We keep losing heavy handling jobs. The customers are small machine shops and packing lines that order from our catalogue, and they want a six-axis collaborative robot arm that lifts 30 kg, reaches 1100 mm and moves the tool at up to 2 m/s beside people. It should come back to the same spot within 0.1 mm and turn at least 300 degrees either way at the base and wrist. If the power fails it must hold its load, and one electrical fault must not leave a joint running (ISO 13849-1, category 3, level d). There's coolant mist and dust about, so IP54, and nothing outside that can snag a sleeve. Keep the arm under 70 kg. The operator should see its state from any side, lead it by hand and save points from the tool end. A fitter must be able to change a joint at the customer's with hand tools.

It has to take ISO 9409-1-50-4-M6 tools and feed a gripper 24 V at 0.5 A. It stands on our 300 mm square pedestal, four M12 on a 220 mm circle, and runs off our 48 V control box: 30 A lasting, 60 A for two seconds, about 600 W on average.

We'd make 400 a year, and I'd like the arm to cost us about €9,000 without the box. We have CNC lathes and mills, a press brake, a paint line and an electronics bench. Around us are moulders, forges, foundries of every sort, extruders, rubber and plastics shops, printing bureaus, platers, and the usual gear, motor and bearing catalogues.

# The design

**What 30 kg asks of each axis**

I start with the load, because it sets the joints. I split the 1100 mm into an upper arm of 496, a forearm of 459.5 and a wrist offset of 144.5. The tool face stands 121 from the fifth axis, and I take the load's centre 70 mm beyond it. At the worst wrist angle the load is √(144.5² + 191²) = 240 mm from the fourth axis, so 699 mm from the elbow and 1195 mm from the shoulder.

- Shoulder: 30 × 9.81 × 1.195 = 352 N m, plus about 30 kg of arm centred 0.73 m out, 215 N m. Together 567 N m.
- Elbow: 206 N m, plus about 14 kg of forearm and wrist centred 0.53 m out, 73 N m. Together 279 N m.
- Fourth axis: 71 N m, about 80 with the wrist's own weight. The fifth sees less, and the sixth only what hangs off its own axis.
- Base: no gravity, only acceleration.

A planetary gearbox with 3 arcminutes of play would let the tool wander 0.00087 × 1100 = 0.96 mm at the base axis, where gravity doesn't hold the teeth to one side. That is nearly ten times the repeatability target. I choose strain-wave gears with their own crossed roller bearings, driven by frameless 48 V motors on hollow shafts.

The large joint's motor gives 5 × 161 × 0.75 = 604 N m, and its gear allows 586. The medium one gives 309 against a gear limit of 281. The small one gives 1.15 × 121 × 0.75 = 104. The small one covers its 80. The other two have only 19 and 2 N m to spare on estimated masses, so they aren't shown to cover theirs until the parts are weighed. For speed, 105 deg/s at 1.1 m is 2.0 m/s and asks 17.5 × 161 = 2820 rpm of a 3000 rpm motor.

Could two joint sizes do? A large unit at the elbow adds 3.2 kg of gear, motor, brake and code rings, or 15 N m of the 19 that the shoulder has to spare, before its heavier casting counts. So there are three sizes: large for base and shoulder, medium for the elbow, small for the wrist. The base doesn't need the shoulder's torque, but sharing the whole joint saves a set of tooling.

Each motor has a spring-applied brake. Even without gear friction they hold 8 × 161 = 1290, 4 × 121 = 484 and 2 × 121 = 242 N m.

**Six T-shaped joints and what links them**

Each joint is one coaxial stack in a T-shaped housing: output, gear, motor, brake, encoders, boards, cap. The neck joins it to a neighbouring link. I could put the forearm in the upper arm's plane, but then the tubes meet when the elbow folds. Side by side, their axes are 183 mm apart, which leaves 183 − 60 − 44 = 79 mm between the tubes. The price is some twist in the upper arm. A cast bend brings the forearm round from the elbow's output.

Stiffness sizes the tubes. At about 420 N m, the 120 × 5 mm upper tube adds 0.6 mm of sag at the tool. The forearm's 88 × 4 section there would add 1.9 mm. Plain stress is low: 841 N m of peak torque over the 38,900 mm³ of the turned-down ends is 22 MPa, and 459 N m over the forearm's 15,400 is 30, where 6061-T6 yields at 240. But a screw hole can triple it, so fatigue there is still to be worked out.

The links must come apart on site. Axial bolts outside the barrel would need a flange to catch sleeves on. Instead, a spigot sits in a socket with twelve countersunk screws from the side, and a rubber band stretched over them keeps the outside smooth. At the foot of the upper arm, 841 N m of bending puts 2 × 841 / (0.082 × 12) = 1.7 kN across the worst-placed M6. A pin clocks each coupling and an O-ring seals on the socket's floor.

**Wires through turning joints**

A hose outside would snag, and slip rings for 30 A plus data at every joint would eat into the budget. Loose fine-stranded wires run through the middle instead, in bores of 24, 19 and 14 mm. They are tied to a sheet-metal tongue on both sides of each joint, so twist doesn't reach a plug. The power wires are 4 mm across as far as the elbow, where a 15 A fuse lets them drop to 2.6 mm.

Each joint has two magnetic code rings, one on the rotor and one on a tube that comes back from the output. Reading the output directly shows the gear's wind-up. Its 20 bits at the base are 2π × 1100 / 2²⁰ = 0.007 mm at full reach. A controller reads the motor's ring and a separate monitor reads the output's, and either can stop the joint. Contact with a person is sensed from motor current and the difference between the rings. Six torque sensors would do it better, but I leave them out to save cost. Neither makes a blow at full speed safe, since the load alone carries ½ × 30 × 2² = 60 J. So each arm comes with safety scanners, an extra cost, which stand outside it and aren't in the model. They see all round the pedestal and slow the arm before anyone comes within reach, to a speed still to be found by measuring contact forces under full load against ISO/TS 15066.

**Making 400 a year**

The housings are A356, gravity die cast: 800 large, 400 medium and 1,200 small a year. Milled from solid, a small one starts as 5.4 kg of billet, most of which becomes chips. The shape pays for the die with 1.5 degrees of draft in the neck. The base and the bend are sand cast. The bend's hollow turns a corner and narrows at both sockets, so it needs a sand core.

Tubes are 6061 extrusions with turned ends, bonded and screwed into turned collars. Output flanges and encoder tubes are turned 7075, and rotor shafts 42CrMo4 with ground seats. Bearing plates, brake plates and carriers are turned 6061. Caps are moulded PC-ABS, 2.5 mm thick, with four snap hooks, so no screws show. The medium cap's mould serves only 400 a year, which I accept for one way of closing every joint. Gears, motors, brakes, bearings, seals and connectors are bought.

The tool head carries two buttons, 24 V sockets and a light ring that shows all round. The base is 252 mm across, with its connector in a recess. The shoulder's peak torque, tipping it, puts about 841 / (2 × 0.11) = 3.8 kN on an M12 screw, where an 8.8 one is tightened to about 40.

**Building and opening it**

Each joint is built and run on the bench: stator, brake plate, rotor, bearing plate, gear, output, then brake, code rings and boards from the cap side. The arm goes up from the base with the harness threaded through, and each coupling gets its screws and band in turn; then the plugs, ties and caps. To change a joint, the fitter presses the cap's wall in over each hook, lifts the bead with a blade, pulls the plugs, cuts the ties, rolls back the bands and takes out the side screws. The tool head is held by six bolts from inside instead, under its face plate.

**Check against the brief**

- 30 kg at 1100 mm: to be tested; the estimated masses ask 567 of 586 N m at the shoulder and 279 of 281 at the elbow. The elbow is the weakest point: 0.4 kg more at the forearm's centre uses up its margin, so the real parts must be weighed before the rating is printed. With the load's centre 150 mm off the face, the elbow carries just under 28 kg. Will 30 kg at 70 mm, gripper included, do for the customers? The gear bearings' tilting load still needs checking against the catalogue.
- 2 m/s: with nobody in reach, met by calculation when the base swings the arm; to be tested when lifting the full load, where the supply is the limit. Missed beside people, where the arm must go slower: can the customers work with that?
- 0.1 mm: to be tested. I estimate the stretched, loaded arm's first mode near 7 Hz, so settling time needs watching.
- 300 degrees at base and wrist: met, 360 for each of these axes by itself, held by the controller without hard stops; it also keeps the links off each other. A full turn winds the last wires by about 2200 degrees a metre, so the harness is a wearing part and its life must be proved on a rig.
- Holding without power: met, the brakes' 1290, 484 and 242 N m stand against loads of 567, 279 and 80.
- Category 3, level d: the two-channel structure is there; the level is still to be worked out. Contact sensing is to be tested.
- IP54: lip seals, O-rings and cap gaskets are in place; to be tested. Oil in the mist swells the EPDM bands, so they must change to a rubber such as HNBR. It can also crack the PC-ABS caps and the light ring's polycarbonate, so both must be soaked under load in the customers' coolants.
- Nothing to snag: met along the links, which have no wires or proud screws outside; missed at the tool head, where two sockets stand 6 and 8 mm proud and the gripper's cable is outside. Before release, a smooth, narrow cover over each socket must take in its plug and cable as far as the tool; the two will hide a little of the light ring and use some of the elbow's margin. Still to be worked out are the plugs and the covers' height, since the light ring passes the fourth joint by only 144.5 − 57.5 − 58.5 = 28.5 mm when the tool folds back, and how a cover meets grippers of different widths. The model doesn't have these covers yet.
- Under 70 kg: met, estimated at 58 to 62 kg.
- State from any side: met by the light ring, lit round 354 of 360 degrees. Hand guiding and saved points: the two buttons are there; guiding by motor current is to be tested.
- Joint change with hand tools: met in the layout; to be tried on the first arm.
- Tool flange: met, four M6 on a 50 mm circle and a 63 mm boss. Pedestal and its bolts: met, a 252 mm foot on 300 mm, with four 13.5 mm holes on 220. Gripper supply: met, 0.6 A against 0.5.
- Control box: lifting at the shoulder's full speed takes 567 × 1.83 / 0.75 = 1380 W before motor losses, against 1440 W lasting. Brakes, boards and tool take about (63 + 22 + 24) / 48 = 2.3 A of the box's 30. So the controller limits the axes' sum to 27 A, and to 57 A for no more than two seconds; a longer lift of this kind goes slower. The 600 W average is to be tested.
- €9,000: not costed, and the scanners come on top. Shared joints, cast housings and no torque sensors serve it.
- Still open: the rotors must be balanced with their magnets on, and no shop is chosen for that yet.

design.py (build123d, millimetres) builds the pieces and their assembly, and ends with product, the parts list, where each made piece names the folder of its shop programs. Its other words: bodies: what moves as one, the first standing still; joins: how the copies of a body hold; joints: a tree, each at 0 in the pose drawn; couples: gears, screws, belts and cables; cables: drawn only; order: each copy with the way it comes from, and how far; show: about six seconds of the product at work; stands: false if it is held, hung or bolted down; mounted: what a wall, door or bench holds; carries: the load of its use; yearly: how many are made in a year; spec: the ratings, loads, sizes and flows of such a product; drives: what moves each axis; tools: tool points with their payload; unit: two parts of one bought reducer or screw. Part 1 of 4:

FILE: design.py
import functools
import math
from collections import defaultdict, namedtuple
from itertools import accumulate
from types import SimpleNamespace as Sizes

from build123d import *


# ---------------------------------------------------------------- the arm
SHOULDER_HEIGHT = 235
UPPER_ARM, FOREARM = 496, 459.5
POSE = dict(J1=0, J2=21, J3=105.5, J4=53.5, J5=90, J6=149)  # degrees from upright

# ---------------------------------------------------------------- fits and shop standards
EDGE = 0.5  # lead-in chamfer
SLIP, SHRINK, BOND = 0.07, 0.09, 0.06  # on diameter: play of a pilot, interference of a stator, glue gap
SPIGOT_PLAY = 0.1  # of a coupling's spigot
CLOSE = 0.02  # play of what centres a gear or a code ring: g5 in a fine-bored H6, so that it always goes together
SNUG = 0.01  # play of a shaft's nose and an output tube's tail
BEARING_GRIP, BEARING_BOND, PIN_GRIP = 0.01, 0.02, 0.02  # k5 or N7 bearing seat; gap round a bonded ring; a pin's hole is reamed this much under
BEARING_WIDTH, TUBE_BEARING_WIDTH = 7, 4
PITCH = {2.5: 0.45, 3: 0.5, 4: 0.7, 5: 0.8, 6: 1, 8: 1.25}
FINE_PITCH = 1  # of the panel fittings
CLEARANCE = {2.5: 2.9, 3: 3.4, 4: 4.5, 5: 5.5, 6: 6.6, 8: 9, 12: 13.5}
CAP_HEAD = {2.5: 4.5, 3: 5.5, 4: 7, 5: 8.5, 6: 10, 8: 13}  # ISO 4762
COUNTERBORE = {2.5: 5, 3: 6, 4: 8, 6: 11, 8: 14}
SUNK_HEAD = 2.24  # ISO 10642 head, in screw diameters
SUNK = 0.4  # a countersunk head lies this far under a round face
DRILL_POINT, DRAFT, CAST_FILLET = 118, 1.5, 2
CORD, GROOVE_WIDTH, GROOVE_DEEP = 1.5, 2, 1.15  # of every O-ring
SEAL_GRIP = 0.2  # a lip seal's rubber-covered case is this much larger than its seat

# ---------------------------------------------------------------- couplings: a spigot in a socket, pinned, and screwed from the side under a rubber band
# The O-ring lies in a rebate on the spigot's end and seals on the socket's floor, so that it slides over no screw hole.
COUPLING_SCREWS = 12  # in a row that leaves 2.9 or more of metal between countersink and mouth, since the cone heads bear on that side
DRAW = 0.1  # the tapped holes lie this much nearer the mouth than the countersinks, so that the cone heads draw the spigot onto the floor
PIN_LENGTH, PIN_PROUD = 10, 4
FLOOR_LEDGE = 4  # the shoulder that a spigot stops on
LARGE_COUPLING = Sizes(d=180, length=20, band=2, bore=164, screw=(6, 16), screw_at=10, pin=5, pin_r=75)
MEDIUM_COUPLING = Sizes(d=150, length=17, band=2, bore=135, screw=(5, 12), screw_at=7.5, pin=4, pin_r=62.5)
FOREARM_COUPLING = Sizes(d=128, length=17, band=2, bore=113, screw=(5, 16), screw_at=7.5, pin=4, pin_r=50.5)
SMALL_COUPLING = Sizes(d=115, length=14, band=1.5, bore=104, screw=(4, 10), screw_at=6, pin=3, pin_r=47)
BAND_GAP = 0.5  # between a band and the housing that turns beside it
BAND_GRIP = 0.08  # a band's sleeve is 3 % under size and holds by its stretch; it is drawn and cut as it sits

# ---------------------------------------------------------------- boards and connectors
BOARD, BOARD_SCREW_HOLE = 1.6, 3.2
PILLARS, PILLAR_AF, PILLAR_STUD, PILLAR = 4, 5.5, 6, 6
READ_GAP = 1.3  # code rings to the reading board, which leaves 0.4 over its chips
SHIM, SHIM_WASHER = 0.8, 7  # the laminated shims under motor code ring and reading board are 1.6 thick as bought, and are peeled to what the gauge asks; this is the mean
READER_WIDTH, READER_SCREWS, READER_NOTCH = 32, 24, 16  # the reading board, the distance of its two screws, and the room behind its socket's pins
HEAT_PAD = Sizes(x=-29, w=12.5, length=42, free=3.5)  # under the transistors and shunts of a large drive board
# No two sockets of one drive board take the same plug unless they carry the same signals.
CONNECTORS = {  # poles, pitch, hole for a pin, width, height of the socket, height when plugged
    "Large power": Sizes(poles=2, pitch=7, pin=3.2, w=8, h=9, top=14, rating="30 A, 60 A peak"),
    "Large motor": Sizes(poles=3, pitch=7, pin=3.2, w=8, h=9, top=14, rating="30 A, 60 A peak"),
    "Small power": Sizes(poles=2, pitch=5, pin=2, w=5.5, h=7, top=12, rating="15 A, 30 A peak"),
    "Small motor": Sizes(poles=3, pitch=5, pin=2, w=5.5, h=7, top=12, rating="15 A, 30 A peak"),
    "Two-way": Sizes(poles=2, pitch=2.5, pin=1, w=4.5, h=5, top=7, rating="3 A"),
    "Three-way": Sizes(poles=3, pitch=2.5, pin=1, w=4.5, h=5, top=7, rating="3 A"),
    "Four-way": Sizes(poles=4, pitch=2, pin=0.8, w=4.5, h=5, top=7, rating="3 A"),
    "Five-way": Sizes(poles=5, pitch=2, pin=0.8, w=4.5, h=5, top=7, rating="3 A"),
    "Eight-way": Sizes(poles=8, pitch=1.5, pin=0.7, w=4, h=5, top=7, rating="1 A"),
}
# A code ring has two tracks, a master and a nonius with one pole pair fewer: its diameters, the master's pole pairs, the chip that reads it, and that chip's radius.
LARGE_BOARDS = Sizes(
    name="Large", d=116, hole=31, pillar_r=53, reader=(19.8, 56), reader_screw_y=-51, capacitor_high=10.2,
    carrier=Sizes(bore=98, d=112, plateau=88, window=48, screw_r=52),
    output_ring=Sizes(d=55.5, pairs=64, chip="iC-MU", chip_r=24.3), motor_ring=Sizes(bore=69, d=85.5, pairs=64, chip="iC-MU200", chip_r=38.7),
    sockets={  # kind, x, y, angle of the row
        "bore power": ("Large power", -8, 34, 0), "bore control": ("Five-way", 9, 34, 0), "neck power": ("Large power", 37, -7, 90), "neck control": ("Five-way", 37, 9, 90),
        "motor": ("Large motor", -40, 0, 90), "brake": ("Three-way", 17, -45, 0), "winding": ("Two-way", -12, -47, 0), "encoder": ("Eight-way", 0, -51, 0),
        "wrist power": ("Small power", 15, 24, 0)})
SMALL_BOARDS = Sizes(
    name="Small", d=86, hole=21.5, pillar_r=38, reader=(13.8, 41), reader_screw_y=-35, capacitor_high=12.8,
    carrier=Sizes(bore=66, d=82, plateau=62, window=34, screw_r=35.5),
    output_ring=Sizes(d=44.5, pairs=32, chip="iC-MU200", chip_r=18.4), motor_ring=Sizes(bore=50.5, d=64.5, pairs=64, chip="iC-MU150", chip_r=28.8),
    sockets={
        "bore power": ("Small power", -6, 25, 0), "bore control": ("Five-way", 7, 25, 0), "neck power": ("Small power", 27, -6, 90), "neck control": ("Five-way", 25, 7, 90),
        "motor": ("Small motor", -33, 0, 90), "brake": ("Three-way", 14, -31, 0), "winding": ("Two-way", -12, -35, 0), "encoder": ("Eight-way", 0, -36, 0)})

# ---------------------------------------------------------------- harness anchors
# The wires are tied to a sheet-metal tongue on each side of every joint, so that neither twist nor pull reaches a plug.
SHEET, SHEET_BEND = 1.52, 1.52  # thickness and inside radius
TONGUE = Sizes(w=9, waist=5.5, notch=3, ear=2, corner=0.7)  # the tie lies in the two notches
TIE = Sizes(w=2.5, thick=1, head=(4.5, 3.5, 4.5))
BRIDGE = Sizes(pillar=12, angles=(45, 315), band=8, arm=12, drop=9.5, bore_y=-3, edge=1)  # over a drive board: one tongue in the middle, one at the edge toward the neck
BRACKET_FOOT, BRACKET_SCREWS, BRACKET_SCREW = (20, 16), 12, (3, 6)
BASE_BRACKET, TOOL_BRACKET = Sizes(y=-63, drop=41), Sizes(y=1, drop=12)
# All wires are fine-stranded, with ETFE insulation and no screen or jacket, so that a turn of a joint only winds them about each other.
THICK_WIRE, THIN_WIRE = 4, 2.6  # drive supply and 0 V: 4 mm2 to the elbow, 1.5 mm2 behind its fuse
RAIL_WIRE, BUS_WIRES = 1.3, 2.4  # control supply and brake supply, 0.34 mm2 each; the CAN FD pair twisted with its ground
TOOL_BUS_WIRES = 1.9
SIGNAL_WIRE, LAMP_WIRE, BEND = 1.5, 0.9, 3.3  # diameters, and the bend radius in diameters
TOOL_WAVE = 4  # the last length lies in a wave of this height in its bore

# ---------------------------------------------------------------- joint modules: z runs from the housing's output face to its cap, x toward its neck
SLANT = 20  # of the cap's seam
GASKET, GASKET_FREE = 1.4, 2  # squeezed and free
CAP_WALL, BEAD_OUT, BEAD_HIGH = 2.5, 2, 5
HOOK_ANGLES = (55, 125, 235, 305)  # snap hooks
# A barb's back is square, so the gasket's push can't work it out. It lets go when the cap's wall is pressed in over the hook, while a blade lifts the bead beside it.
HOOK_WIDTH, HOOK_SLOT, HOOK_THICK, HOOK_NOSE, HOOK_PLAY, BARB = 14, 4, 2.8, 5.5, 0.2, 0.8
MOUTH_ANGLE, MOUTH_DEEP = 30, 2  # the lead-in for the hooks
PRY_ANGLES, PRY_WIDTH, PRY_DEEP, PRY_FROM = (72, 108, 252, 288), 8, 1, 0.7  # a notch under the bead beside each hook, outside the gasket
CATCH_D, CATCH_HIGH, CATCH_DEEP = 50, 4, 1.6  # the crescent that a hook snaps into
MARK_D, MARK_AT = 3, 6  # zero marks beside each seam
GEAR_SCREWS, CAM_SCREWS, PLATE_SCREWS, BRAKE_SCREWS = 12, 4, 4, 3
PLATE_SCREW = (4, 12)
BRAKE_PLATE, PLATE_RIM, PLATE_PILOT, SPRING_ROOM = 6.5, 5, 3, 1.5
SPRING = Sizes(strip=0.5, width=1.6, free=2.3, drawn_in=0.1)  # the wave spring on the rear bearing's outer ring
SLOT_CORNER = 3.5  # of the slot for the motor's leads
DISC_HUB, DISC_FLOAT = 6, 2  # the brake disc's hub, and how far it can slide on its flats each way
FLANGE_RIM, SEAM_SEAL, BORE_SEAL, SEAL_GAP = 7, 5, 5, 1.5  # the gap parts the motor seal from the front bearing
RING_SCREW_SEAT = 6.5  # what is left of a flange under the heads of the circular spline's screws
FOOT_SCREWS, FOOT_PILOT, FOOT_THICK, FOOT_GRIP = 4, 1.5, 6.5, 6.2  # an output tube's foot: screws, depth in the flange, thickness, length of thread
STATOR_STEP, AIR_GAP = 3, 0.7
RING_WEB, RING_GAP = 1.5, 0.7  # a code ring's disc, and the room between the two discs
SET_SCREW, SET_ANGLE = (3, 3), 180  # in a code ring's hub; it points at the low side of the housing's rim, over which a straight key reaches it
SET_FLAT = Sizes(deep=0.5, long=5)  # on rotor shaft and output tube, under the set screw: it keeps a code ring from turning
CARRIER_FLOOR, CARRIER_RIM, PLATEAU, CARRIER_LIP = 4, 3.5, 3, 1  # room over the code rings, then three thicknesses
LINER_GRIP, LINER_COLLAR = 12, 1.6
EFFICIENCY = 0.75  # of a strain-wave gear


def module(**sizes):
    """One size of joint, with the stations of its stack worked out along z."""
    s = Sizes(**sizes)
    s.d, s.r = s.coupling.d, s.coupling.d / 2
    s.flange_z = -(s.gap + s.coupling.length)
    s.ring_z = s.flange_z + s.web
    s.race_z = s.ring_z + s.ring_w + 1
    s.hat_z = s.race_z + s.race_w
    s.plate_z = s.hat_z + s.hat
    s.shoulder_z = s.plate_z + s.plate
    s.iron_z = s.shoulder_z + 1 + s.turns
    s.rear_z = s.iron_z + s.iron + s.turns + PLATE_PILOT + 1
    s.rear_bearing_z = s.rear_z + SPRING_ROOM - BEARING_WIDTH
    s.brake_z = s.rear_z + BRAKE_PLATE
    s.brake_end = s.brake_z + s.brake_h
    s.hub_z = s.brake_end + 1  # where the motor's code ring starts, a shim above the end of the flats
    s.flats_z = s.hub_z - DISC_HUB - 2 * DISC_FLOAT
    s.code_z = s.hub_z + 8.5
    s.reader_z = s.code_z + READ_GAP
    s.reader_seat = s.reader_z + BOARD + SHIM
    s.carrier_z, s.floor_z = s.rear_z + PLATE_RIM, s.code_z + CARRIER_FLOOR
    s.pillar_z = s.floor_z + CARRIER_RIM
    s.plateau_z, s.drive_z = s.pillar_z + PLATEAU, s.pillar_z + PILLAR
    s.tube_bearing_z = s.plateau_z - CARRIER_LIP - TUBE_BEARING_WIDTH
    s.tube_end = s.plateau_z + 0.6
    s.seal_z = s.shoulder_z - BEARING_WIDTH - SEAL_GAP
    s.cam_z, s.nose_z = s.ring_z + 4, s.ring_z + 7
    s.foot_z = s.ring_z - BORE_SEAL - FOOT_PILOT
    s.spline_o_ring, s.hat_o_ring = s.cup_d + 3, s.ring_d + 6  # inside both bolt circles
    s.seam_z = s.neck_z + s.seam
    s.tube_seat, s.hook_high = s.tail[1], s.r + s.hook
    s.neck_bore = s.coupling.bore - 2 * FLOOR_LEDGE
    s.cam_r = (s.nose_d + s.shaft_bore) / 4
    s.brake_screw_r = s.brake_d / 2 - 4
    s.plate_screw_r = (s.stator_d + s.frame_d) / 4
    s.rated = min(s.gear_limit, math.floor(s.torque * (s.ratio + 1) * EFFICIENCY))
    return s


# A cap's rows run from its rim through the crease (the third row) to its crown: x from, x to, half width, height over the neck's axis, tilt.
# The second row is drawn in a little so that the wall leaves its mould
LARGE = module(
    name="Large", coupling=LARGE_COUPLING, boards=LARGE_BOARDS, neck_z=93, neck_x=101, seam=60, blend=(5, 45), gap=4, hook=22,
    cap=[(-90, 89, 89.5, 64, 20), (-87, 87, 87, 79, 15), (-80, 85, 84, 92, 9.5), (-73, 54, 66, 98, 9.5), (-63, 21, 44, 103, 9.5), (-50, -4, 23, 106, 9.5), (-32, -22, 5, 107, 9.5)],
    gear_size=40, ratio=160, gear_d=170, ring_d=134, cup_d=102, ring_w=22, race_w=28, hat=4, gear_pcd=158, gear_screw=(6, 50), ring_pcd=122, ring_screw=(8, 20),
    web=15, plate=6, stator_d=135, frame_d=158, rear_bore=172, iron=30, turns=7, rotor_d=84, lead_r=56, lead_slot=24, phase_wire=3.2,
    shaft_bore=35, nose_d=48, cam_screw=(3, 10), seal_d=62, bore_seal=(55, 65), front=("6810", 50, 65), rear=("6809", 45, 58), hub_d=42, ring_seat=39,
    brake_d=96, brake_h=24, brake_screw=(4, 30), carrier_screw=(3, 50), tube_d=32, tube_bore=27, tail=("6706", 30, 37),
    foot_d=46, foot_pcd=38, foot_screw=(3, 10), seam_seal=174, spring_waves=6, preload=90,
    torque=5, rpm=3000, amps=30, brake="8 N m, 14 W", gear_limit=586, peak=841, speed=105,
    grams=dict(cam=640, cup=500, ring=880, inner=1130, outer=1700, stator=1750, rotor=520, brake=720, armature=110, disc=50, motor_ring=85, output_ring=30))
MEDIUM = module(
    name="Medium", coupling=MEDIUM_COUPLING, boards=LARGE_BOARDS, neck_z=84, neck_x=84, seam=57.5, blend=(9, 38), gap=3, hook=22,
    cap=[(-75, 74, 74.5, 61.5, 20), (-72.5, 73, 72.8, 71.5, 15), (-67, 71, 70, 81, 9.5), (-61, 45, 55, 86, 9.5), (-52, 18, 37, 90.5, 9.5), (-42, -3, 19, 93, 9.5), (-27, -19, 4, 94, 9.5)],
    gear_size=32, ratio=120, gear_d=142, ring_d=112, cup_d=82, ring_w=19, race_w=24, hat=3.5, gear_pcd=132, gear_screw=(5, 40), ring_pcd=100, ring_screw=(6, 20),
    web=13, plate=5, stator_d=115, frame_d=132, rear_bore=142, iron=25, turns=6, rotor_d=71, lead_r=49, lead_slot=24, phase_wire=2.6,
    shaft_bore=29, nose_d=42, cam_screw=(3, 10), seal_d=55, bore_seal=(48, 58), front=("6809", 45, 58), rear=("6808", 40, 52), hub_d=36, ring_seat=33,
    brake_d=88, brake_h=17, brake_screw=(4, 25), carrier_screw=(3, 40), tube_d=27, tube_bore=22, tail=("6705", 25, 32),
    foot_d=40, foot_pcd=33, foot_screw=(3, 10), seam_seal=145, spring_waves=5, preload=60,
    torque=3.4, rpm=3200, amps=22, brake="4 N m, 11 W", gear_limit=281, peak=459, speed=150,
    grams=dict(cam=360, cup=280, ring=520, inner=660, outer=1000, stator=1110, rotor=300, brake=460, armature=90, disc=40, motor_ring=85, output_ring=30))
SMALL = module(
    name="Small", coupling=SMALL_COUPLING, boards=SMALL_BOARDS, neck_z=65, neck_x=62.5, seam=45, blend=(5, 30), gap=3, hook=20,
    cap=[(-57.5, 56.5, 57, 49, 20), (-55, 55, 55.5, 66, 10), (-49, 53, 53, 83, 0), (-43, 37, 42, 87, 0), (-36, 17, 28, 90, 0), (-27, 0, 14, 91.5, 0), (-17, -11, 3, 92, 0)],
    gear_size=25, ratio=120, gear_d=110, ring_d=85, cup_d=63, ring_w=15, race_w=17, hat=3, gear_pcd=102, gear_screw=(4, 30), ring_pcd=77, ring_screw=(4, 16),
    web=13, plate=4, stator_d=82, frame_d=102, rear_bore=108, iron=20, turns=5, rotor_d=52, lead_r=35.5, lead_slot=18, phase_wire=2,
    shaft_bore=22, nose_d=32, cam_screw=(2.5, 8), seal_d=42, bore_seal=(37, 47), front=("6807", 35, 47), rear=("6806", 30, 42), hub_d=28, ring_seat=25,
    brake_d=64, brake_h=19, brake_screw=(3, 25), carrier_screw=(3, 45), tube_d=20.8, tube_bore=17, tail=("6704", 20, 27),
    foot_d=31, foot_pcd=26, foot_screw=(2.5, 8), seam_seal=112, spring_waves=4, preload=35,
    torque=1.15, rpm=3800, amps=9, brake="2 N m, 8 W", gear_limit=140, peak=217, speed=180,
    grams=dict(cam=160, cup=120, ring=230, inner=270, outer=430, stator=420, rotor=110, brake=250, armature=45, disc=20, motor_ring=50, output_ring=22))

# ---------------------------------------------------------------- base: its connector tunnel opens toward +y
FOOT_D, FOOT_TOP, PAD = 252, 24, 2
BASE_TOP = SHOULDER_HEIGHT - LARGE.neck_z + LARGE.flange_z  # the floor of its socket
POCKET_AT, POCKET_CORNER = 64, 16
BOLT_PCD, BOLT, SPOT_FACE, SPOT_DEEP = 220, 12, 25, 1.5  # the spot face takes an ISO 7089 washer
DOWEL_D, DOWEL_R, DOWEL_ANGLE = 8, 118, 36.5  # two locating holes
TUNNEL_WIDTH, TUNNEL_TOP, TUNNEL_CORNER, TUNNEL_BACK = 104, 101, 15, 21
BASE_WALL, BASE_DECK, BASE_HOLE, BASE_ROOM = 7, 9, 26, 224
INLET_Y, INLET_Z, INLET_SEAT, INLET_SCREWS = 20, 50, 50, 30  # bulkhead housing of size 3A
INLET_HOLE, INLET_CORNER, INLET_TAIL = 22, 2.5, 6  # its square cut-out, and how far its 21 x 21 insert stands in it
COVER_D, COVER_Z, COVER_SCREW_R, COVER_SCREW_ANGLES = 246, 5, 116, (-20, 20, 160, 200, 250, 290)
BASE_RING = 3.5

# ---------------------------------------------------------------- tubes, collars and elbow
UPPER_TUBE = Sizes(d=120, wall=5, seat=118, screw=4, length=UPPER_ARM - LARGE.neck_x - MEDIUM.neck_x)
ELBOW_OFFSET, ELBOW_END, ELBOW_THROAT, ELBOW_WALL = 99, 80, 4, 6  # forearm axis from the J3 housing, small socket from the J3 axis
ELBOW_ROWS = [(0, 150), (15, 150.5), (30, 150), (45, 146), (60, 139), (75, 132), (90, 128)]  # angle round the throat, diameter
FOREARM_TUBE = Sizes(d=88, wall=4, seat=86, screw=3, length=FOREARM - ELBOW_END - SMALL.neck_x)
TUBE_SCREWS = 6
# flange: thickness of the rim; flare: height and foot diameter of the concave neck, and its radius
SHOULDER_COLLAR = Sizes(coupling=LARGE_COUPLING, tube=UPPER_TUBE, flange=4, flare=29.5, foot=178, sweep=30, screw=25, screw_at=12.5)
UPPER_COLLAR = Sizes(coupling=MEDIUM_COUPLING, tube=UPPER_TUBE, flange=3.5, flare=17.5, foot=148, sweep=19, screw=12, screw_at=11)
FOREARM_COLLAR = Sizes(coupling=FOREARM_COUPLING, tube=FOREARM_TUBE, flange=2.5, flare=9.5, foot=104, sweep=10, screw=16, screw_at=9.5)
WRIST_COLLAR = Sizes(coupling=SMALL_COUPLING, tube=FOREARM_TUBE, flange=4, flare=15, foot=113, sweep=16, screw=12, screw_at=7.5)
COLLAR_LIP, COLLAR_GAP = 0.5, 0.2

# ---------------------------------------------------------------- tool head: z runs outward from the floor of its socket
TOOL_FACE = 121 - SMALL.neck_z + SMALL.flange_z  # ISO 9409-1-50-4-M6, 121 from the J5 axis
BOSS_D, BOSS_HIGH, RECESS_D, TOOL_PCD, TOOL_SCREW, TOOL_PIN = 63, 6.5, 31.5, 50, 6, 6  # ISO 9409-1-50-4-M6
TOOL_PLATE, LIGHT_WIDTH, LIGHT_D = 6.5, 7.5, 117
PLATE_Z = TOOL_FACE - BOSS_HIGH - TOOL_PLATE
LIGHT_Z = PLATE_Z - LIGHT_WIDTH
FACE_SCREWS, FACE_PCD, FACE_SCREW = 8, 101, (3, 16)
TOOL_FLOOR, TOOL_ROOM, TOOL_HOLE, TOOL_SCREWS, TOOL_BOLT = 5, 86, 20, 6, (4, 25)
GUTTER_BORE, GUTTER_Z = 69, 3  # round the floor's edge: it seats the bolts, and clears the buttons' threads
TOOL_SEAL, PLATE_PIN_ANGLE = 89, 270  # an O-ring inside the face screws, and the pin that clocks the plate
PLATE_PILOT_D, PLATE_PILOT_DEEP = 108, 1.5
PLATE_SEAT = LIGHT_Z - PLATE_PILOT_DEEP
STRIP = Sizes(w=5, thick=1.8, length=333, z=LIGHT_Z + 4.5, lead=315, hole=3)  # the lamp strip behind the light ring, and where its lead goes through the plate
LIGHT_LIP, LIGHT_ROOM = 1.5, 0.3  # the lip that centres the light ring, and the room round the strip
FITTING_Z, FITTING_LONG = 7.5, 11.5
BUTTON = Sizes(angles=(135, 225), thread=12, rim=16)
CAMERA_SOCKET = Sizes(angle=180, thread=8, rim=12, proud=6)
TOOL_SOCKET = Sizes(angle=0, thread=8, rim=10, proud=8)
TOOL_BOARD = Sizes(d=68, hole=14, pillar_r=29, pillars=3, pillar=5, sockets={
    "control": ("Five-way", 0, -17, 0), "tool": ("Eight-way", 24, 0, 90), "camera": ("Three-way", -25, 0, 90), "lamps": ("Four-way", 17, -17, 45),
    "teach": ("Two-way", -17.5, 17.5, 45), "record": ("Two-way", -17.5, -17.5, 135)})


# ================================================================ features
Drilling = namedtuple("Drilling", "at along d depth tap tap_depth sink ream", defaults=(0, 0, 0, False))
UP, DOWN = Vector(0, 0, 1), Vector(0, 0, -1)
ON_FLOOR = (Align.CENTER, Align.CENTER, Align.MIN)


def polar(r, angle, z=0):
    return Vector(r * math.cos(math.radians(angle)), r * math.sin(math.radians(angle)), z)


def spaced(count, first=0):
    return [first + 360 * k / count for k in range(count)]


def tan(angle):
    return math.tan(math.radians(angle))


COUPLING_ANGLES = spaced(COUPLING_SCREWS, 180 / COUPLING_SCREWS)
GEAR_ANGLES, CAM_ANGLES, PLATE_ANGLES = spaced(GEAR_SCREWS), spaced(CAM_SCREWS), spaced(PLATE_SCREWS, 45)
FOOT_ANGLES = spaced(FOOT_SCREWS, 45)
BRAKE_ANGLES, PILLAR_ANGLES, CARRIER_ANGLES = spaced(BRAKE_SCREWS, 90), spaced(PILLARS, 45), spaced(PILLARS, 55)
TUBE_ANGLES, FACE_ANGLES = spaced(TUBE_SCREWS, 30), spaced(FACE_SCREWS, 180 / FACE_SCREWS)
BOLT_ANGLES, DOWEL_ANGLES = spaced(4, 45), spaced(2, DOWEL_ANGLE)
TOOL_ANGLES, TOOL_PILLAR_ANGLES = spaced(TOOL_SCREWS, 30), spaced(TOOL_BOARD.pillars, 40)


def chamfered(corners):
    """A half section from corners (r, z) or (r, z, chamfer)."""
    points = []
    for before, (r, z, *size), after in zip(corners[-1:] + corners, corners, corners[1:] + corners[:1]):
        if size and size[0]:
            for other in (before, after):
                step = size[0] / math.hypot(other[0] - r, other[1] - z)
                points.append((r + (other[0] - r) * step, z + (other[1] - z) * step))
        else:
            points.append((r, z))
    return points


def ring_section(bore, d, z0, z1, edge=0):
    return chamfered([(bore / 2, z0, edge), (d / 2, z0, edge), (d / 2, z1, edge), (bore / 2, z1, edge)])


def revolved(points):
    """The solid that a half section (r, z) sweeps about Z."""
    return Solid.revolve(Face(Wire.make_polygon([(r, 0, z) for r, z in points])), 360, Axis.Z)


def turned(points):
    """A piece that is one revolve."""
    with BuildPart() as piece:
        with BuildSketch(Plane.XZ):
            Polygon(*points, align=None)
        revolve(axis=Axis.Z)
    return piece.part


def o_ring_groove(bore, z, way=1):
    """In a face at z that looks up (1) or down (-1)."""
    return revolved(ring_section(bore, bore + 2 * GROOVE_WIDTH, z - way * GROOVE_DEEP, z))


def tapped(at, along, size, grip, sink=0):
    """A blind tapped hole for a screw that goes in by grip."""
    pitch = PITCH[size]
    return Drilling(Vector(at), Vector(along), round(size - pitch, 2 if size < 3 else 1), grip + 3.2 * pitch, size, grip + 1.6 * pitch, sink)


def tapped_through(at, along, size, wall, sink=0, pitch=None):
    pitch = pitch or PITCH[size]
    return Drilling(Vector(at), Vector(along), round(size - pitch, 1), wall + 3.6 * pitch, size, wall + 2 * pitch, sink)


def moved(holes, place):
    plane = Plane(place)
    return [h._replace(at=plane.from_local_coords(h.at), along=plane.from_local_coords(h.along) - plane.origin) for h in holes]


def drills(holes):
    """What each drill, tap and countersink takes away."""
    cutters = []
    for h in holes:
        mouth = (h.tap or h.d) / 2
        side = [(h.sink / 2, -1), (h.sink / 2, 0), (mouth, h.sink / 2 - mouth)] if h.sink else [(mouth, -1)]
        if h.tap:
            side += [(mouth, h.tap_depth), (h.d / 2, h.tap_depth)]
        point = h.d / 2 / tan(DRILL_POINT / 2)
        cutters.append(Plane(h.at, z_dir=h.along).location * revolved([(0, -1), *side, (h.d / 2, h.depth), (0, h.depth + point)]))
    return cutters


def sunk_hole(r, angle, z, size, wall, sunk=SUNK):
    """A radial clearance hole whose countersunk head lies under a round face."""
    return Drilling(polar(r, angle, z), -polar(1, angle), CLEARANCE[size], wall + 1, sink=SUNK_HEAD * size + 2 * sunk)


def pin_seat(at, d):
    return Drilling(at, UP, d - PIN_GRIP, PIN_LENGTH - PIN_PROUD + 0.6, ream=True)


def pin_socket(at, along, d):
    return Drilling(at, along, d + 0.1, PIN_PROUD + 0.6, sink=d + 0.8)


def zero_mark(at, along):
    return Drilling(Vector(at), Vector(along), MARK_D, 0.5)


# ---------------------------------------------------------------- couplings: z from the socket's floor toward its mouth
def sleeve_section(c, length):
    return chamfered([(c.bore / 2, 0), (c.d / 2 - c.band, 0), (c.d / 2 - c.band, length, EDGE), (c.bore / 2, length, 0.8)])


def socket_holes(c):
    outside = c.d / 2 - c.band
    screws = [sunk_hole(outside, a, c.screw_at, c.screw[0], outside - c.bore / 2) for a in COUPLING_ANGLES]
    return screws + [pin_socket(polar(c.pin_r, 0), DOWN, c.pin)]


def pin_lug(c, depth):
    """The rib in a cored neck that takes the locating pin."""
    with BuildPart() as lug:
        with BuildSketch():
            with Locations((c.pin_r + 3, 0)):
                SlotCenterToCenter(6, c.pin + 6)
        extrude(amount=-depth, taper=-DRAFT)
    return lug.part


def spigot_grip(c):
    return c.screw[1] + SUNK - (c.d / 2 - c.band - c.bore / 2)


def spigot_holes(c, wall=None):
    """Blind in a flange, through the wall of a collar."""
    mouths = [(polar(c.bore / 2, a, c.screw_at + DRAW), -polar(1, a)) for a in COUPLING_ANGLES]
    screws = [tapped_through(*m, c.screw[0], wall) if wall and wall < spigot_grip(c) + 5 else tapped(*m, c.screw[0], spigot_grip(c)) for m in mouths]
    return screws + [pin_seat(polar(c.pin_r, 0), c.pin)]


def spigot_end(c):
    """Corners of the O-ring's rebate and of the lead-in behind it."""
    rebate = c.bore / 2 - GROOVE_WIDTH
    return [(rebate, 0, 0.2), (rebate, GROOVE_DEEP), ((c.bore - SPIGOT_PLAY) / 2, GROOVE_DEEP, EDGE)]


def band(c, width):
    return turned(ring_section(c.d - 2 * c.band - BAND_GRIP, c.d, 0, width))


def parted_ring_section(bore, d, width):
    return chamfered([(bore / 2, 0), (d / 2, 0), (d / 2, width, 0.3), (bore / 2, width, 0.3)])


def seam_ring_section(s):
    return parted_ring_section(s.coupling.bore + 0.4, s.d, s.gap - 0.3)


# ---------------------------------------------------------------- T-shaped housings
def neck_place(s):
    """The floor of a housing's neck socket."""
    return Location(Plane((s.neck_x, 0, s.neck_z), x_dir=DOWN, z_dir=(1, 0, 0)))


def slanted(z, tilt=SLANT, x=0):
    """A plane through the axis at z that rises toward the neck."""
    return Plane((x, 0, z + x * tan(tilt)), x_dir=(1, 0, tan(tilt)), z_dir=(-tan(tilt), 0, 1))


def neck_blend(s):
    """The web between barrel and neck: tight in the crotch, broad on the flanks."""
    crotch, flank = s.blend
    r, sections = s.r - 0.3, []
    for angle in range(-88, 89, 11):
        h, y, _ = polar(r, angle)
        w = flank + (crotch - flank) * h / r
        with BuildSketch(Plane((0, y, s.neck_z), x_dir=(1, 0, 0), z_dir=(0, -1, 0))) as section:
            with BuildLine():
                Bezier((h, -h - w), (h, -h), (h + w, -h))
                Line((h + w, -h), (h + w, h))
                Bezier((h + w, h), (h, h), (h, h + w))
                Polyline((h, h + w), (h - 6, h + w), (h - 6, -h - w), (h, -h - w))
            make_face()
        sections.append(section.sketch.face().outer_wire())
    return Solid.make_loft(sections)


@functools.cache
def housing_skin(name, spare=0, sleeve=0):
    """Barrel and neck, solid; spare lengthens the barrel at both ends and the neck, sleeve the neck alone."""
    s = MODULES[name]
    with BuildPart() as skin:
        add(neck_blend(s))
        with Locations(Pos(0, 0, -20) * Rot(0, 0, 180)):
            Cylinder(s.r, s.seam_z + s.r + 20, align=ON_FLOOR)
        with BuildSketch(Plane((2, 0, s.neck_z), x_dir=UP, z_dir=(1, 0, 0))):
            Circle(s.r - 0.1)
        extrude(amount=s.neck_x + spare + sleeve - 2)
        split(bisect_by=Plane.XY.offset(-spare))
        split(bisect_by=slanted(s.seam_z - GASKET + spare), keep=Keep.BOTTOM)
    return skin.part


def neck_room(s, spare=0):
    """The cored hollow of the neck. It wraps the motor's frame, and opens behind it into the cap's room as the cable way."""
    bolt_end = s.race_z + s.gear_screw[1] + 2.2 * s.gear_screw[0] / 2 + 2
    with BuildPart() as room:
        with BuildSketch(Plane((s.r / 2, 0, s.neck_z), x_dir=UP, z_dir=(1, 0, 0))):
            Circle(s.neck_bore / 2 - (s.neck_x - s.r / 2) * tan(DRAFT))
        extrude(amount=s.neck_x + spare - s.r / 2, taper=-DRAFT)
        with BuildSketch(Plane.XZ):
            Polygon((0, 0), (s.r - 0.5, 0), (s.r - 0.5, bolt_end - 4), (s.frame_d / 2, bolt_end + 6), (s.frame_d / 2, s.rear_z + spare), (0, s.rear_z + spare), align=None)
        revolve(axis=Axis.Z, mode=Mode.SUBTRACT)
        fillet(room.faces().sort_by(Axis.X)[0].edges(), CAST_FILLET)
        add(neck_place(s) * Pos(0, 0, spare) * pin_lug(s.coupling, s.neck_x + spare - s.r + 4), mode=Mode.SUBTRACT)
    return room.part


def housing_bores(s):
    """The seam seal's seat with its shoulder, gear pocket, stator seat, brake plate pilot and the room under the cap."""
    seal, gear, stator, iron_end = s.seam_seal / 2, s.gear_d / 2, s.stator_d / 2, s.iron_z + s.iron
    return chamfered([(0, 0), (seal + 0.4, 0), (seal, 0.8), (seal, SEAM_SEAL), (gear, SEAM_SEAL, 0.3), (gear, s.shoulder_z),
                      (stator, s.shoulder_z, 1), (stator, iron_end), (stator - STATOR_STEP, iron_end, 0.3),
                      (stator - STATOR_STEP, s.rear_z, EDGE), (s.rear_bore / 2, s.rear_z), (s.rear_bore / 2, s.seam_z + s.r / 2), (0, s.seam_z + s.r / 2)])


def catch_z(s, angle):
    """The face that a cap's hook catches on."""
    return s.seam_z + polar(s.rear_bore / 2, angle).X * tan(SLANT) - s.hook


def catch_centre(s, angle):
    return polar(s.rear_bore / 2 + CATCH_DEEP - CATCH_D / 2, angle, catch_z(s, angle) - CATCH_HIGH)


def mouth_chamfer(s):
    """It follows the slanted rim, at one angle to the bore all round."""
    bore = s.rear_bore / 2
    rows = [(bore + high * tan(MOUTH_ANGLE), s.seam - GASKET - MOUTH_DEEP + high) for high in (-1, 2 * MOUTH_DEEP)]
    return Solid.make_loft([oval(s, -r, r, r, z, math.degrees(math.atan(tan(SLANT) * bore / r))) for r, z in rows], ruled=True)


def housing_holes(s):
    gear_grip = s.race_z + s.gear_screw[1] - s.shoulder_z
    marks = [(0, MARK_AT)] + [(s.neck_x - MARK_AT, s.neck_z)] * (s is not MEDIUM)  # the elbow joint's neck only ever holds a tube
    return [*(tapped(polar(s.gear_pcd / 2, a, s.shoulder_z), UP, s.gear_screw[0], gear_grip) for a in GEAR_ANGLES),
            *(tapped(polar(s.plate_screw_r, a, s.rear_z), DOWN, PLATE_SCREW[0], PLATE_SCREW[1] - PLATE_RIM) for a in PLATE_ANGLES),
            *moved(socket_holes(s.coupling), neck_place(s)),
            *(zero_mark((x, side * s.r, z), (0, -side, 0)) for side in (1, -1) for x, z in marks)]


def housing(s):
    with BuildPart() as piece:
        add(housing_skin(s.name))
        add(neck_room(s), mode=Mode.SUBTRACT)
        add(revolved(housing_bores(s)), mode=Mode.SUBTRACT)
        add(mouth_chamfer(s), mode=Mode.SUBTRACT)
        add(neck_place(s) * revolved(sleeve_section(s.coupling, s.coupling.length)))
        with Locations(*[catch_centre(s, a) for a in HOOK_ANGLES]):
            Cylinder(CATCH_D / 2, CATCH_HIGH, align=ON_FLOOR, mode=Mode.SUBTRACT)
        add(drills(housing_holes(s)), mode=Mode.SUBTRACT)
    return piece.part


# ---------------------------------------------------------------- caps
def oval(s, low, high, half, z, tilt):
    """A section of a cap that looks round from along the axis."""
    with BuildSketch(slanted(s.neck_z + z, tilt, (low + high) / 2)) as section:
        Ellipse((high - low) / 2 * math.hypot(1, tan(tilt)), half)
    return section.sketch.face().outer_wire()


def cap_dome(s, wall=0):
    """Tapering wall and crown, which meet in a crease; with wall, the room inside."""
    rim, middle, crease, *crown = s.cap
    side = [(low + wall, high - wall, half - wall, z - drop * wall, tilt) for (low, high, half, z, tilt), drop in ((rim, 2.5), (middle, 0.8), (crease, 0.85))]
    top = [(low + wall * k, high - wall * k, half - wall * k, z - wall, tilt) for (low, high, half, z, tilt), k in zip(crown, (0.6, 0.3, 0, 0))]
    return Solid.make_loft([oval(s, *row) for row in side]).fuse(Solid.make_loft([oval(s, *row) for row in side[2:] + top]))


def cap_bead(s):
    rows = [(s.r + BEAD_OUT, 0), (s.r + BEAD_OUT - 0.05, BEAD_HIGH - 2.5), (s.r + BEAD_OUT - 0.9, BEAD_HIGH - 1), (s.r - 2, BEAD_HIGH + 0.5)]
    return Solid.make_loft([oval(s, -r, r, r, s.seam + z, SLANT) for r, z in rows], ruled=True)


def hook_slice(s, angle, section, slot=HOOK_SLOT):
    """A section (r, z) swept round the axis over a hook's width, between drafted flanks that lie along y. The slot cores out the hook's root."""
    x, y, _ = polar(s.rear_bore / 2, angle)
    z, top = catch_z(s, angle) - HOOK_NOSE, catch_z(s, angle) - HOOK_NOSE + s.hook_high
    half, gap = (width * abs(y) / s.rear_bore for width in (HOOK_WIDTH, slot))
    with BuildPart() as piece:
        with BuildSketch(Plane.XZ):
            Polygon((x - half, z), (x + half, z), (x + half + 1.5, top), (x - half - 1.5, top), align=None)
            if slot:
                Polygon((x - gap, z), (x + gap, z), (x + gap - 1, top), (x - gap + 1, top), align=None, mode=Mode.SUBTRACT)
        extrude(amount=s.d, dir=(0, math.copysign(1, y), 0))
        with BuildSketch(Plane.XZ):
            Polygon(*section, align=None)
        revolve(axis=Axis.Z, mode=Mode.INTERSECT)
    return piece.part


def barb_back(s, angle):
    """Tip and root of the square face that lies on the catch."""
    return [(s.rear_bore / 2 + out, catch_z(s, angle)) for out in (BARB, -HOOK_PLAY)]


def cap_hook(s, angle):
    (tip, tip_z), (outer, root_z) = barb_back(s, angle)
    inner, z = outer - HOOK_THICK, catch_z(s, angle)
    with BuildPart() as hook:
        add(hook_slice(s, angle, [(inner, z - HOOK_NOSE), (outer - 0.5, z - HOOK_NOSE), (tip, tip_z - 1), (tip, tip_z), (outer, root_z), (outer, z + s.hook_high), (inner - 1.5, z + s.hook_high)]))
        split(bisect_by=slanted(s.seam_z), keep=Keep.BOTTOM)
    return hook.part


def hook_root(s, angle):
    """The pad on the cap's wall that a hook hangs from."""
    z, inner = catch_z(s, angle) - HOOK_NOSE, s.rear_bore / 2 - HOOK_PLAY - HOOK_THICK
    return hook_slice(s, angle, [(inner, z), (s.r, z), (s.r, z + s.hook_high + HOOK_NOSE), (inner - 1.5, z + s.hook_high + HOOK_NOSE)])


def pry_notches(s):
    with BuildPart() as notches:
        with BuildSketch():
            with Locations(*[Rot(0, 0, a) * Pos(s.r + BEAD_OUT, 0) for a in PRY_ANGLES]):
                Rectangle(2 * (BEAD_OUT - PRY_FROM), PRY_WIDTH)
        extrude(amount=s.seam_z + s.r)
        split(bisect_by=slanted(s.seam_z + PRY_DEEP), keep=Keep.BOTTOM)
    return notches.part


@functools.cache
def cap_room(name):
    s = MODULES[name]
    with BuildPart() as room:
        add(cap_dome(s, CAP_WALL))
        add([hook_root(s, a) for a in HOOK_ANGLES], mode=Mode.SUBTRACT)
    return room.part


@functools.cache
def cap_skin(name):
    with BuildPart() as skin:
        add(cap_dome(MODULES[name]))
        add(cap_bead(MODULES[name]))
    return skin.part


def cap(s):
    with BuildPart() as piece:
        add(cap_skin(s.name))
        add(cap_room(s.name), mode=Mode.SUBTRACT)
        add(pry_notches(s), mode=Mode.SUBTRACT)
        add([cap_hook(s, a) for a in HOOK_ANGLES])
    return piece.part


def gasket_ovals(s):
    """Half axes of the outline and of the opening."""
    return [(r * math.hypot(1, tan(SLANT)), r) for r in (s.r + 0.5, s.rear_bore / 2 + BARB + 0.4)]


def gasket(s):
    """Self-adhesive foam, stuck to the cap's rim; the barbs pass through it."""
    outline, opening = gasket_ovals(s)
    with BuildPart() as piece:
        with BuildSketch():
            Ellipse(*outline)
            Ellipse(*opening, mode=Mode.SUBTRACT)
        extrude(amount=GASKET_FREE)
    return piece.part


# ---------------------------------------------------------------- turned pieces of a joint, all
def flange_section(s):
    """z from the face that sits in the next link's socket. Both pilots and the seam seal's land are cut in one chucking."""
    outside, cup, seal, top = (s.coupling.bore - SPIGOT_PLAY) / 2, (s.ring_d + CLOSE) / 2, s.bore_seal[1] / 2, FLANGE_RIM - s.flange_z
    way, foot, seat = tube_way(s) / 2, s.foot_d / 2, s.foot_z - s.flange_z
    return chamfered([(way, 0, 0.8), *spigot_end(s.coupling), (outside, top - 1), (outside - EDGE, top), (cup, top, EDGE), (cup, s.web), (seal, s.web, EDGE),
                      (seal, s.web - BORE_SEAL), (foot, s.web - BORE_SEAL, 0.3), (foot, seat), (way, seat, 0.3)])


def flange_counterbore(s):
    return s.web - RING_SCREW_SEAT


def foot_counterbore(s):
    return s.foot_z + FOOT_GRIP - s.foot_screw[1] - s.flange_z


def output_flange(s):
    with BuildPart() as piece:
        add(turned(flange_section(s)))
        add(o_ring_groove(s.spline_o_ring, s.web), mode=Mode.SUBTRACT)
        with PolarLocations(s.ring_pcd / 2, GEAR_SCREWS):
            Cylinder(COUNTERBORE[s.ring_screw[0]] / 2, flange_counterbore(s), align=ON_FLOOR, mode=Mode.SUBTRACT)
        with PolarLocations(s.foot_pcd / 2, FOOT_SCREWS, FOOT_ANGLES[0]):
            Cylinder(COUNTERBORE[s.foot_screw[0]] / 2, foot_counterbore(s), align=ON_FLOOR, mode=Mode.SUBTRACT)
        add(drills(flange_bolt_holes(s) + flange_foot_holes(s) + spigot_holes(s.coupling)), mode=Mode.SUBTRACT)
    return piece.part


def flange_bolt_holes(s):
    return [Drilling(polar(s.ring_pcd / 2, a), UP, CLEARANCE[s.ring_screw[0]], s.web + 0.5) for a in GEAR_ANGLES]


def flange_foot_holes(s):
    return [Drilling(polar(s.foot_pcd / 2, a), UP, CLEARANCE[s.foot_screw[0]], s.foot_z - s.flange_z + 0.5) for a in FOOT_ANGLES]


def tube_way(s):
    """The harness's way through flange and output tube."""
    return s.tube_bore - 0.5


def output_tube_section(s):
    """It brings the output's angle back to the reading board, and keeps the harness off the rotor. Its foot is piloted and screwed in the flange, and its tail runs in a bearing beside the code ring."""
    way, bore, outside, foot, seat = tube_way(s) / 2, s.tube_bore / 2, s.tube_d / 2, (s.foot_d - CLOSE) / 2, (s.tube_seat - SNUG) / 2
    shoulder, ring, step = s.foot_z + FOOT_THICK, s.code_z - RING_WEB, s.tube_end - LINER_GRIP - 1
    return chamfered([(way, s.foot_z, 0.4), (foot, s.foot_z, 0.4), (foot, shoulder, 0.3), (outside, shoulder, EDGE), (outside, ring), (seat, ring),
                      (seat, s.tube_end, 0.3), (bore, s.tube_end, 0.3), (bore, step), (way, step)])


def tube_foot_holes(s):
    return [tapped_through(polar(s.foot_pcd / 2, a, s.foot_z), UP, s.foot_screw[0], FOOT_THICK) for a in FOOT_ANGLES]


def set_flat(s, kind):
    """The middle of the flat that a code ring's set screw bears on."""
    bore, _, z = ring_hub(s, kind)
    return polar(bore - SET_FLAT.deep, SET_ANGLE, z)


def set_flat_cutter(s, kind):
    return Plane(set_flat(s, kind), x_dir=UP, z_dir=polar(1, SET_ANGLE)) * Solid.make_box(SET_FLAT.long, s.hub_d, 2 * SET_FLAT.deep, Plane((-SET_FLAT.long / 2, -s.hub_d / 2, 0)))


def output_tube(s):
    with BuildPart() as piece:
        add(drilled(output_tube_section(s), tube_foot_holes(s)))
        add(set_flat_cutter(s, "output"), mode=Mode.SUBTRACT)
    return piece.part


def liner_section(s):
    """The harness's grommet through the drive board, under which its collar is caught."""
    bore, plug, outside, top = s.tube_bore / 2 - 1.5, s.tube_bore / 2 + 0.05, s.tube_seat / 2 - 0.25, s.drive_z + BOARD + 2
    collar, z0, z1 = s.boards.hole / 2 + 1.5, s.tube_end, s.tube_end + LINER_COLLAR
    return chamfered([(bore, z0 - LINER_GRIP, 0.4), (plug, z0 - LINER_GRIP, EDGE), (plug, z0), (collar, z0, 0.3), (collar, z1, 0.3), (outside, z1), (outside, top, 0.4), (bore, top, 0.8)])


def shaft_steps(s):
    """Diameter and end of each step: gear and seal, front bearing, collar, rotor, rear bearing, neck, brake hub, code ring."""
    front, rear = s.front[1], s.rear[1]
    return [(s.nose_d - SNUG, s.shoulder_z - BEARING_WIDTH), (front + BEARING_GRIP, s.shoulder_z), (front + 4, s.iron_z), (front - BOND, s.rear_bearing_z),
            (rear + BEARING_GRIP, s.rear_bearing_z + BEARING_WIDTH), (rear - 0.6, s.flats_z), (s.hub_d - SLIP, s.hub_z - SHIM), (s.ring_seat - CLOSE, s.code_z - 2 * RING_WEB)]


def shaft_section(s, steps=None):
    steps = steps or shaft_steps(s)
    corners = [(s.shaft_bore / 2, s.nose_z, EDGE), (steps[0][0] / 2, s.nose_z, EDGE)]
    for (d, z), (following, _) in zip(steps, steps[1:]):
        edge = 0.3 if abs(following - d) > 1 else 0
        corners += [(d / 2, z, edge * (d > following)), (following / 2, z, edge * (d < following))]
    return chamfered(corners + [(steps[-1][0] / 2, steps[-1][1], 0.4), (s.shaft_bore / 2, steps[-1][1], 0.4)])


def hub_flats(s):
    return s.hub_d - 2


def shaft_holes(s):
    return [tapped(polar(s.cam_r, a, s.nose_z), UP, s.cam_screw[0], s.cam_screw[1] - (s.nose_z - s.cam_z)) for a in CAM_ANGLES]

def rotor_shaft(s):
    """It is bored true to its journals. With its magnets on, it is balanced to G6.3"""
    with BuildPart() as piece:
        add(turned(shaft_section(s)))
        with Locations(*[(0, side * ((hub_flats(s) - SLIP) / 2 + 5), s.flats_z) for side in (1, -1)]):
            Box(s.hub_d, 10, s.brake_h, align=ON_FLOOR, mode=Mode.SUBTRACT)  # two flats drive the brake disc
        add(set_flat_cutter(s, "motor"), mode=Mode.SUBTRACT)
        add(drills(shaft_holes(s)), mode=Mode.SUBTRACT)
    return piece.part


def bearing_plate_section(s):
    outside, seat, seal, lip = (s.gear_d - CLOSE) / 2, (s.front[2] + BEARING_BOND) / 2, s.seal_d / 2, s.nose_d / 2 + 1.5
    back, front = s.shoulder_z, s.seal_z - BEARING_WIDTH - 2
    return chamfered([(lip, front, 0.3), (seat + 3, front, EDGE), (seat + 3, s.plate_z), (outside, s.plate_z, EDGE), (outside, back, EDGE), (seat, back, EDGE),
                      (seat, back - BEARING_WIDTH), (seal, back - BEARING_WIDTH, 0.3), (seal, front + 2), (lip, front + 2)])


def bearing_plate_holes(s):
    return [Drilling(polar(s.gear_pcd / 2, a, s.plate_z), UP, CLEARANCE[s.gear_screw[0]], s.plate + 0.5) for a in GEAR_ANGLES]


def bearing_plate(s):
    """An O-ring in its front face seals on the flexspline's hat."""
    with BuildPart() as piece:
        add(drilled(bearing_plate_section(s), bearing_plate_holes(s)))
        add(o_ring_groove(s.hat_o_ring, s.plate_z, -1), mode=Mode.SUBTRACT)
    return piece.part


def brake_plate_section(s):
    """A pilot centres it in the housing, and a spigot under the brake centres the carrier."""
    outside, pilot, seat, hole = s.plate_screw_r + 3.75, s.stator_d / 2 - STATOR_STEP - CLOSE / 2, s.rear[2] / 2, s.rear[1] / 2 + 1.5
    front, floor, spigot = s.rear_bearing_z, s.rear_bearing_z + BEARING_WIDTH + SPRING_ROOM, (s.boards.carrier.bore - 2 * CLOSE) / 2
    return chamfered([(seat, front, EDGE), (seat + 4, front, EDGE), (seat + 4, s.rear_z - PLATE_PILOT), (pilot, s.rear_z - PLATE_PILOT, EDGE), (pilot, s.rear_z), (outside, s.rear_z, EDGE),
                      (outside, s.carrier_z, EDGE), (spigot, s.carrier_z), (spigot, s.brake_z, 0.3), (hole, s.brake_z, EDGE), (hole, floor), (seat, floor)])


def motor_leads(s):
    """Where the three phase wires and the thermistor's pair leave the winding."""
    pitch = s.phase_wire + 1
    return [Vector(-s.lead_r, k * pitch, 0) for k in (-1, 0, 1, -2)]


def lead_slot_end(s):
    return -(s.brake_d / 2 + 2)


def brake_plate_holes(s):
    return [*(Drilling(polar(s.plate_screw_r, a, s.carrier_z), DOWN, CLEARANCE[PLATE_SCREW[0]], PLATE_RIM + 0.5) for a in PLATE_ANGLES),
            *(tapped_through(polar(s.brake_screw_r, a, s.brake_z), DOWN, s.brake_screw[0], BRAKE_PLATE + PLATE_PILOT) for a in BRAKE_ANGLES),
            *(tapped_through(polar(s.boards.carrier.screw_r, a, s.carrier_z), DOWN, s.carrier_screw[0], PLATE_RIM + PLATE_PILOT) for a in CARRIER_ANGLES)]


def brake_plate(s):
    """The motor's leads are laid into an open slot, with their plugs on; its width takes up the stator's clocking."""
    with BuildPart() as piece:
        add(drilled(brake_plate_section(s), brake_plate_holes(s)))
        with BuildSketch(Plane.XY.offset(s.rear_bearing_z)):
            with Locations((lead_slot_end(s) - s.r / 2, 0)):
                RectangleRounded(s.r, s.lead_slot, SLOT_CORNER)
        extrude(amount=s.brake_h, mode=Mode.SUBTRACT)
    return piece.part


def carrier_section(s):
    k, seat = s.boards.carrier, (s.tail[2] - BEARING_GRIP) / 2
    lip = s.tail[2] / 2 - CARRIER_LIP
    return chamfered([(k.bore / 2, s.carrier_z, 0.3), (k.d / 2, s.carrier_z, EDGE), (k.d / 2, s.pillar_z, EDGE), (k.plateau / 2, s.pillar_z), (k.plateau / 2, s.plateau_z, EDGE),
                      (lip, s.plateau_z, 0.3), (lip, s.plateau_z - CARRIER_LIP), (seat, s.plateau_z - CARRIER_LIP), (seat, s.floor_z, EDGE), (k.bore / 2, s.floor_z)])


def reader_screws(b):
    return [Vector(side * READER_SCREWS / 2, b.reader_screw_y) for side in (1, -1)]


def carrier_holes(s):
    """Through the legs, for the pillars, and for the reading board."""
    b = s.boards
    return [*(Drilling(polar(b.carrier.screw_r, a, s.pillar_z), DOWN, CLEARANCE[s.carrier_screw[0]], s.pillar_z - s.carrier_z + 0.5) for a in CARRIER_ANGLES),
            *(tapped(polar(b.pillar_r, a, s.pillar_z), DOWN, 3, pillar_stud(PILLAR)) for a in PILLAR_ANGLES),
            *(tapped_through(p + UP * s.pillar_z, DOWN, 3, s.pillar_z - s.reader_seat) for p in reader_screws(b))]


def carrier(s):
    """A cup on four legs over the brake. It holds the output tube's bearing and both boards, and leads the transistors' heat down to the housing."""
    k, (_, x, y, _) = s.boards.carrier, s.boards.sockets["encoder"]
    with BuildPart() as piece:
        add(turned(carrier_section(s)))
        with BuildSketch(Plane.XY.offset(s.carrier_z)):
            Rectangle(s.d, k.window)
            Rectangle(k.window, s.d)
        extrude(amount=s.reader_seat - s.carrier_z, mode=Mode.SUBTRACT)
        with BuildSketch(Plane.XY.offset(s.reader_z)):
            SlotCenterPoint((x, y - k.d / 4), (x, y), READER_NOTCH)
        extrude(amount=s.plateau_z - s.reader_z, mode=Mode.SUBTRACT)
        add(drills(carrier_holes(s)), mode=Mode.SUBTRACT)
    return piece.part


def drilled(section, holes):
    with BuildPart() as piece:
        add(turned(section))
        add(drills(holes), mode=Mode.SUBTRACT)
    return piece.part


def pin_holes(spots):
    """For the sockets of a board."""
    with BuildSketch() as holes:
        for kind, x, y, angle in spots:
            k = CONNECTORS[kind]
            with Locations(Pos(x, y) * Rot(0, 0, angle)), GridLocations(k.pitch, 0, k.poles, 1):
                Circle(k.pin / 2)
    return holes.sketch


def round_board(b, angles):
    with BuildPart() as piece:
        with BuildSketch():
            Circle(b.d / 2)
            Circle(b.hole / 2, mode=Mode.SUBTRACT)
            with Locations(*[polar(b.pillar_r, a) for a in angles]):
                Circle(BOARD_SCREW_HOLE / 2, mode=Mode.SUBTRACT)
            add(pin_holes(b.sockets.values()), mode=Mode.SUBTRACT)
        extrude(amount=BOARD)
    return piece.part


def reading_board(b):
    near, far = b.reader
    with BuildPart() as piece:
        with BuildSketch():
            with Locations((0, -(near + far) / 2)):
                Rectangle(READER_WIDTH, far - near)
            with Locations(*reader_screws(b)):
                Circle(BOARD_SCREW_HOLE / 2, mode=Mode.SUBTRACT)
            add(pin_holes([b.sockets["encoder"]]), mode=Mode.SUBTRACT)
        extrude(amount=BOARD)
    return piece.part


# ---------------------------------------------------------------- bought units of a joint, all
# Teeth, balls, rollers, coils and the cam's oval are left out, and the brakes are drawn released
def with_bolt_circle(section, r, angles, d, z0, z1):
    with BuildPart() as piece:
        add(turned(section))
        with Locations(*[polar(r, a, z0) for a in angles]):
            Cylinder(d / 2, z1 - z0, align=ON_FLOOR, mode=Mode.SUBTRACT)
    return piece.part


def wave_generator(s):
    """The cam with its thin ball bearing, and the hub that the bore seal runs on."""
    outside, hub, well, end = s.cup_d / 2 - 1.1, s.bore_seal[0] / 2, s.cam_r + CAP_HEAD[s.cam_screw[0]] / 2 + 0.5, s.race_z - 1
    front, balls = s.ring_z - BORE_SEAL + 0.5, s.cup_d * 0.07
    section = chamfered([(well, front), (hub, front, EDGE), (hub, s.cam_z), (outside - balls, s.cam_z), (outside - balls, s.cam_z + 1.5), (outside - 1.5, s.cam_z + 1.5),
                         (outside - 1.5, s.cam_z), (outside, s.cam_z), (outside, end), (outside - 1.5, end), (outside - 1.5, end - 1.5), (outside - balls, end - 1.5), (outside - balls, end),
                         (s.nose_d / 2, end, EDGE), (s.nose_d / 2, s.nose_z), (s.shaft_bore / 2, s.nose_z), (s.shaft_bore / 2, s.cam_z), (well, s.cam_z)])
    return with_bolt_circle(section, s.cam_r, CAM_ANGLES, CLEARANCE[s.cam_screw[0]], s.cam_z, s.nose_z)


def flexspline(s):
    cup, outside, rim = s.cup_d / 2, (s.gear_d - CLOSE) / 2, s.ring_d / 2 + 2
    section = chamfered([(cup - 1, s.ring_z + 2), (cup, s.ring_z + 2), (cup, s.plate_z - 2), (rim, s.plate_z - 2), (rim, s.hat_z), (outside, s.hat_z),
                         (outside, s.plate_z, EDGE), (rim, s.plate_z), (rim, s.plate_z - 1), (cup - 1, s.plate_z - 1)])
    return with_bolt_circle(section, s.gear_pcd / 2, GEAR_ANGLES, CLEARANCE[s.gear_screw[0]], s.hat_z, s.plate_z)


def circular_spline(s):
    section = chamfered([(s.cup_d / 2 + 0.1, s.ring_z), (s.ring_d / 2, s.ring_z, EDGE), (s.ring_d / 2, s.race_z - 1), (s.cup_d / 2 + 0.1, s.race_z - 1)])
    return with_bolt_circle(section, s.ring_pcd / 2, GEAR_ANGLES, s.ring_screw[0], s.ring_z, s.race_z - 1)


def raceway(s, play):
    r, middle, vee = s.ring_d / 2 + 0.5 + play, s.race_z + s.race_w / 2, s.gear_screw[0] * 0.7
    return [(r, middle - vee), (r + vee, middle), (r, middle + vee)]


def inner_race(s):
    track = raceway(s, 0)
    return turned([(s.cup_d / 2 + 2, s.race_z - 1), (track[0][0], s.race_z - 1), *track, (track[0][0], s.hat_z - 0.5), (s.cup_d / 2 + 2, s.hat_z - 0.5)])


def outer_race(s):
    track, outside = raceway(s, 0.05), (s.gear_d - CLOSE) / 2
    section = chamfered([(track[0][0], s.race_z), (outside, s.race_z, EDGE), (outside, s.hat_z), (track[0][0], s.hat_z), *track[::-1]])
    return with_bolt_circle(section, s.gear_pcd / 2, GEAR_ANGLES, CLEARANCE[s.gear_screw[0]], s.race_z, s.hat_z)


def stator(s):
    """Laminations, with potted end turns at both ends."""
    bore, outside, z0, z1 = s.rotor_d / 2 + AIR_GAP, (s.stator_d + SHRINK) / 2, s.iron_z, s.iron_z + s.iron
    inner, outer = bore + 1.5, s.stator_d / 2 - STATOR_STEP - 1
    return turned(chamfered([(bore, z0), (inner, z0), (inner, z0 - s.turns, 1.5), (outer, z0 - s.turns, 1), (outer, z0), (outside, z0, EDGE), (outside, z1, EDGE),
                             (outer, z1), (outer, z1 + s.turns, 1), (inner, z1 + s.turns, 1.5), (inner, z1), (bore, z1)]))


def magnet_rotor(s):
    return turned(ring_section(s.front[1], s.rotor_d, s.iron_z, s.iron_z + s.iron, EDGE))


def bearing_ring(bearing, outer, w=BEARING_WIDTH):
    _, bore, d = bearing
    land, ridge = (d - bore) * 0.15, (d - bore) * 0.39
    balls = [(bore / 2 + land, w * 0.25), (bore / 2 + ridge, w * 0.4), (bore / 2 + ridge, w * 0.6), (bore / 2 + land, w * 0.75)]
    if not outer:
        return turned(chamfered([(bore / 2, 0, 0.3), (bore / 2 + land, 0), *balls, (bore / 2 + land, w), (bore / 2, w, 0.3)]))
    groove = [(d / 2 - land, w * 0.65), (bore / 2 + ridge + 0.03, w * 0.61), (bore / 2 + ridge + 0.03, w * 0.39), (d / 2 - land, w * 0.35)]
    return turned(chamfered([(d / 2 - land, 0), (d / 2, 0, 0.3), (d / 2, w, 0.3), (d / 2 - land, w), *groove]))
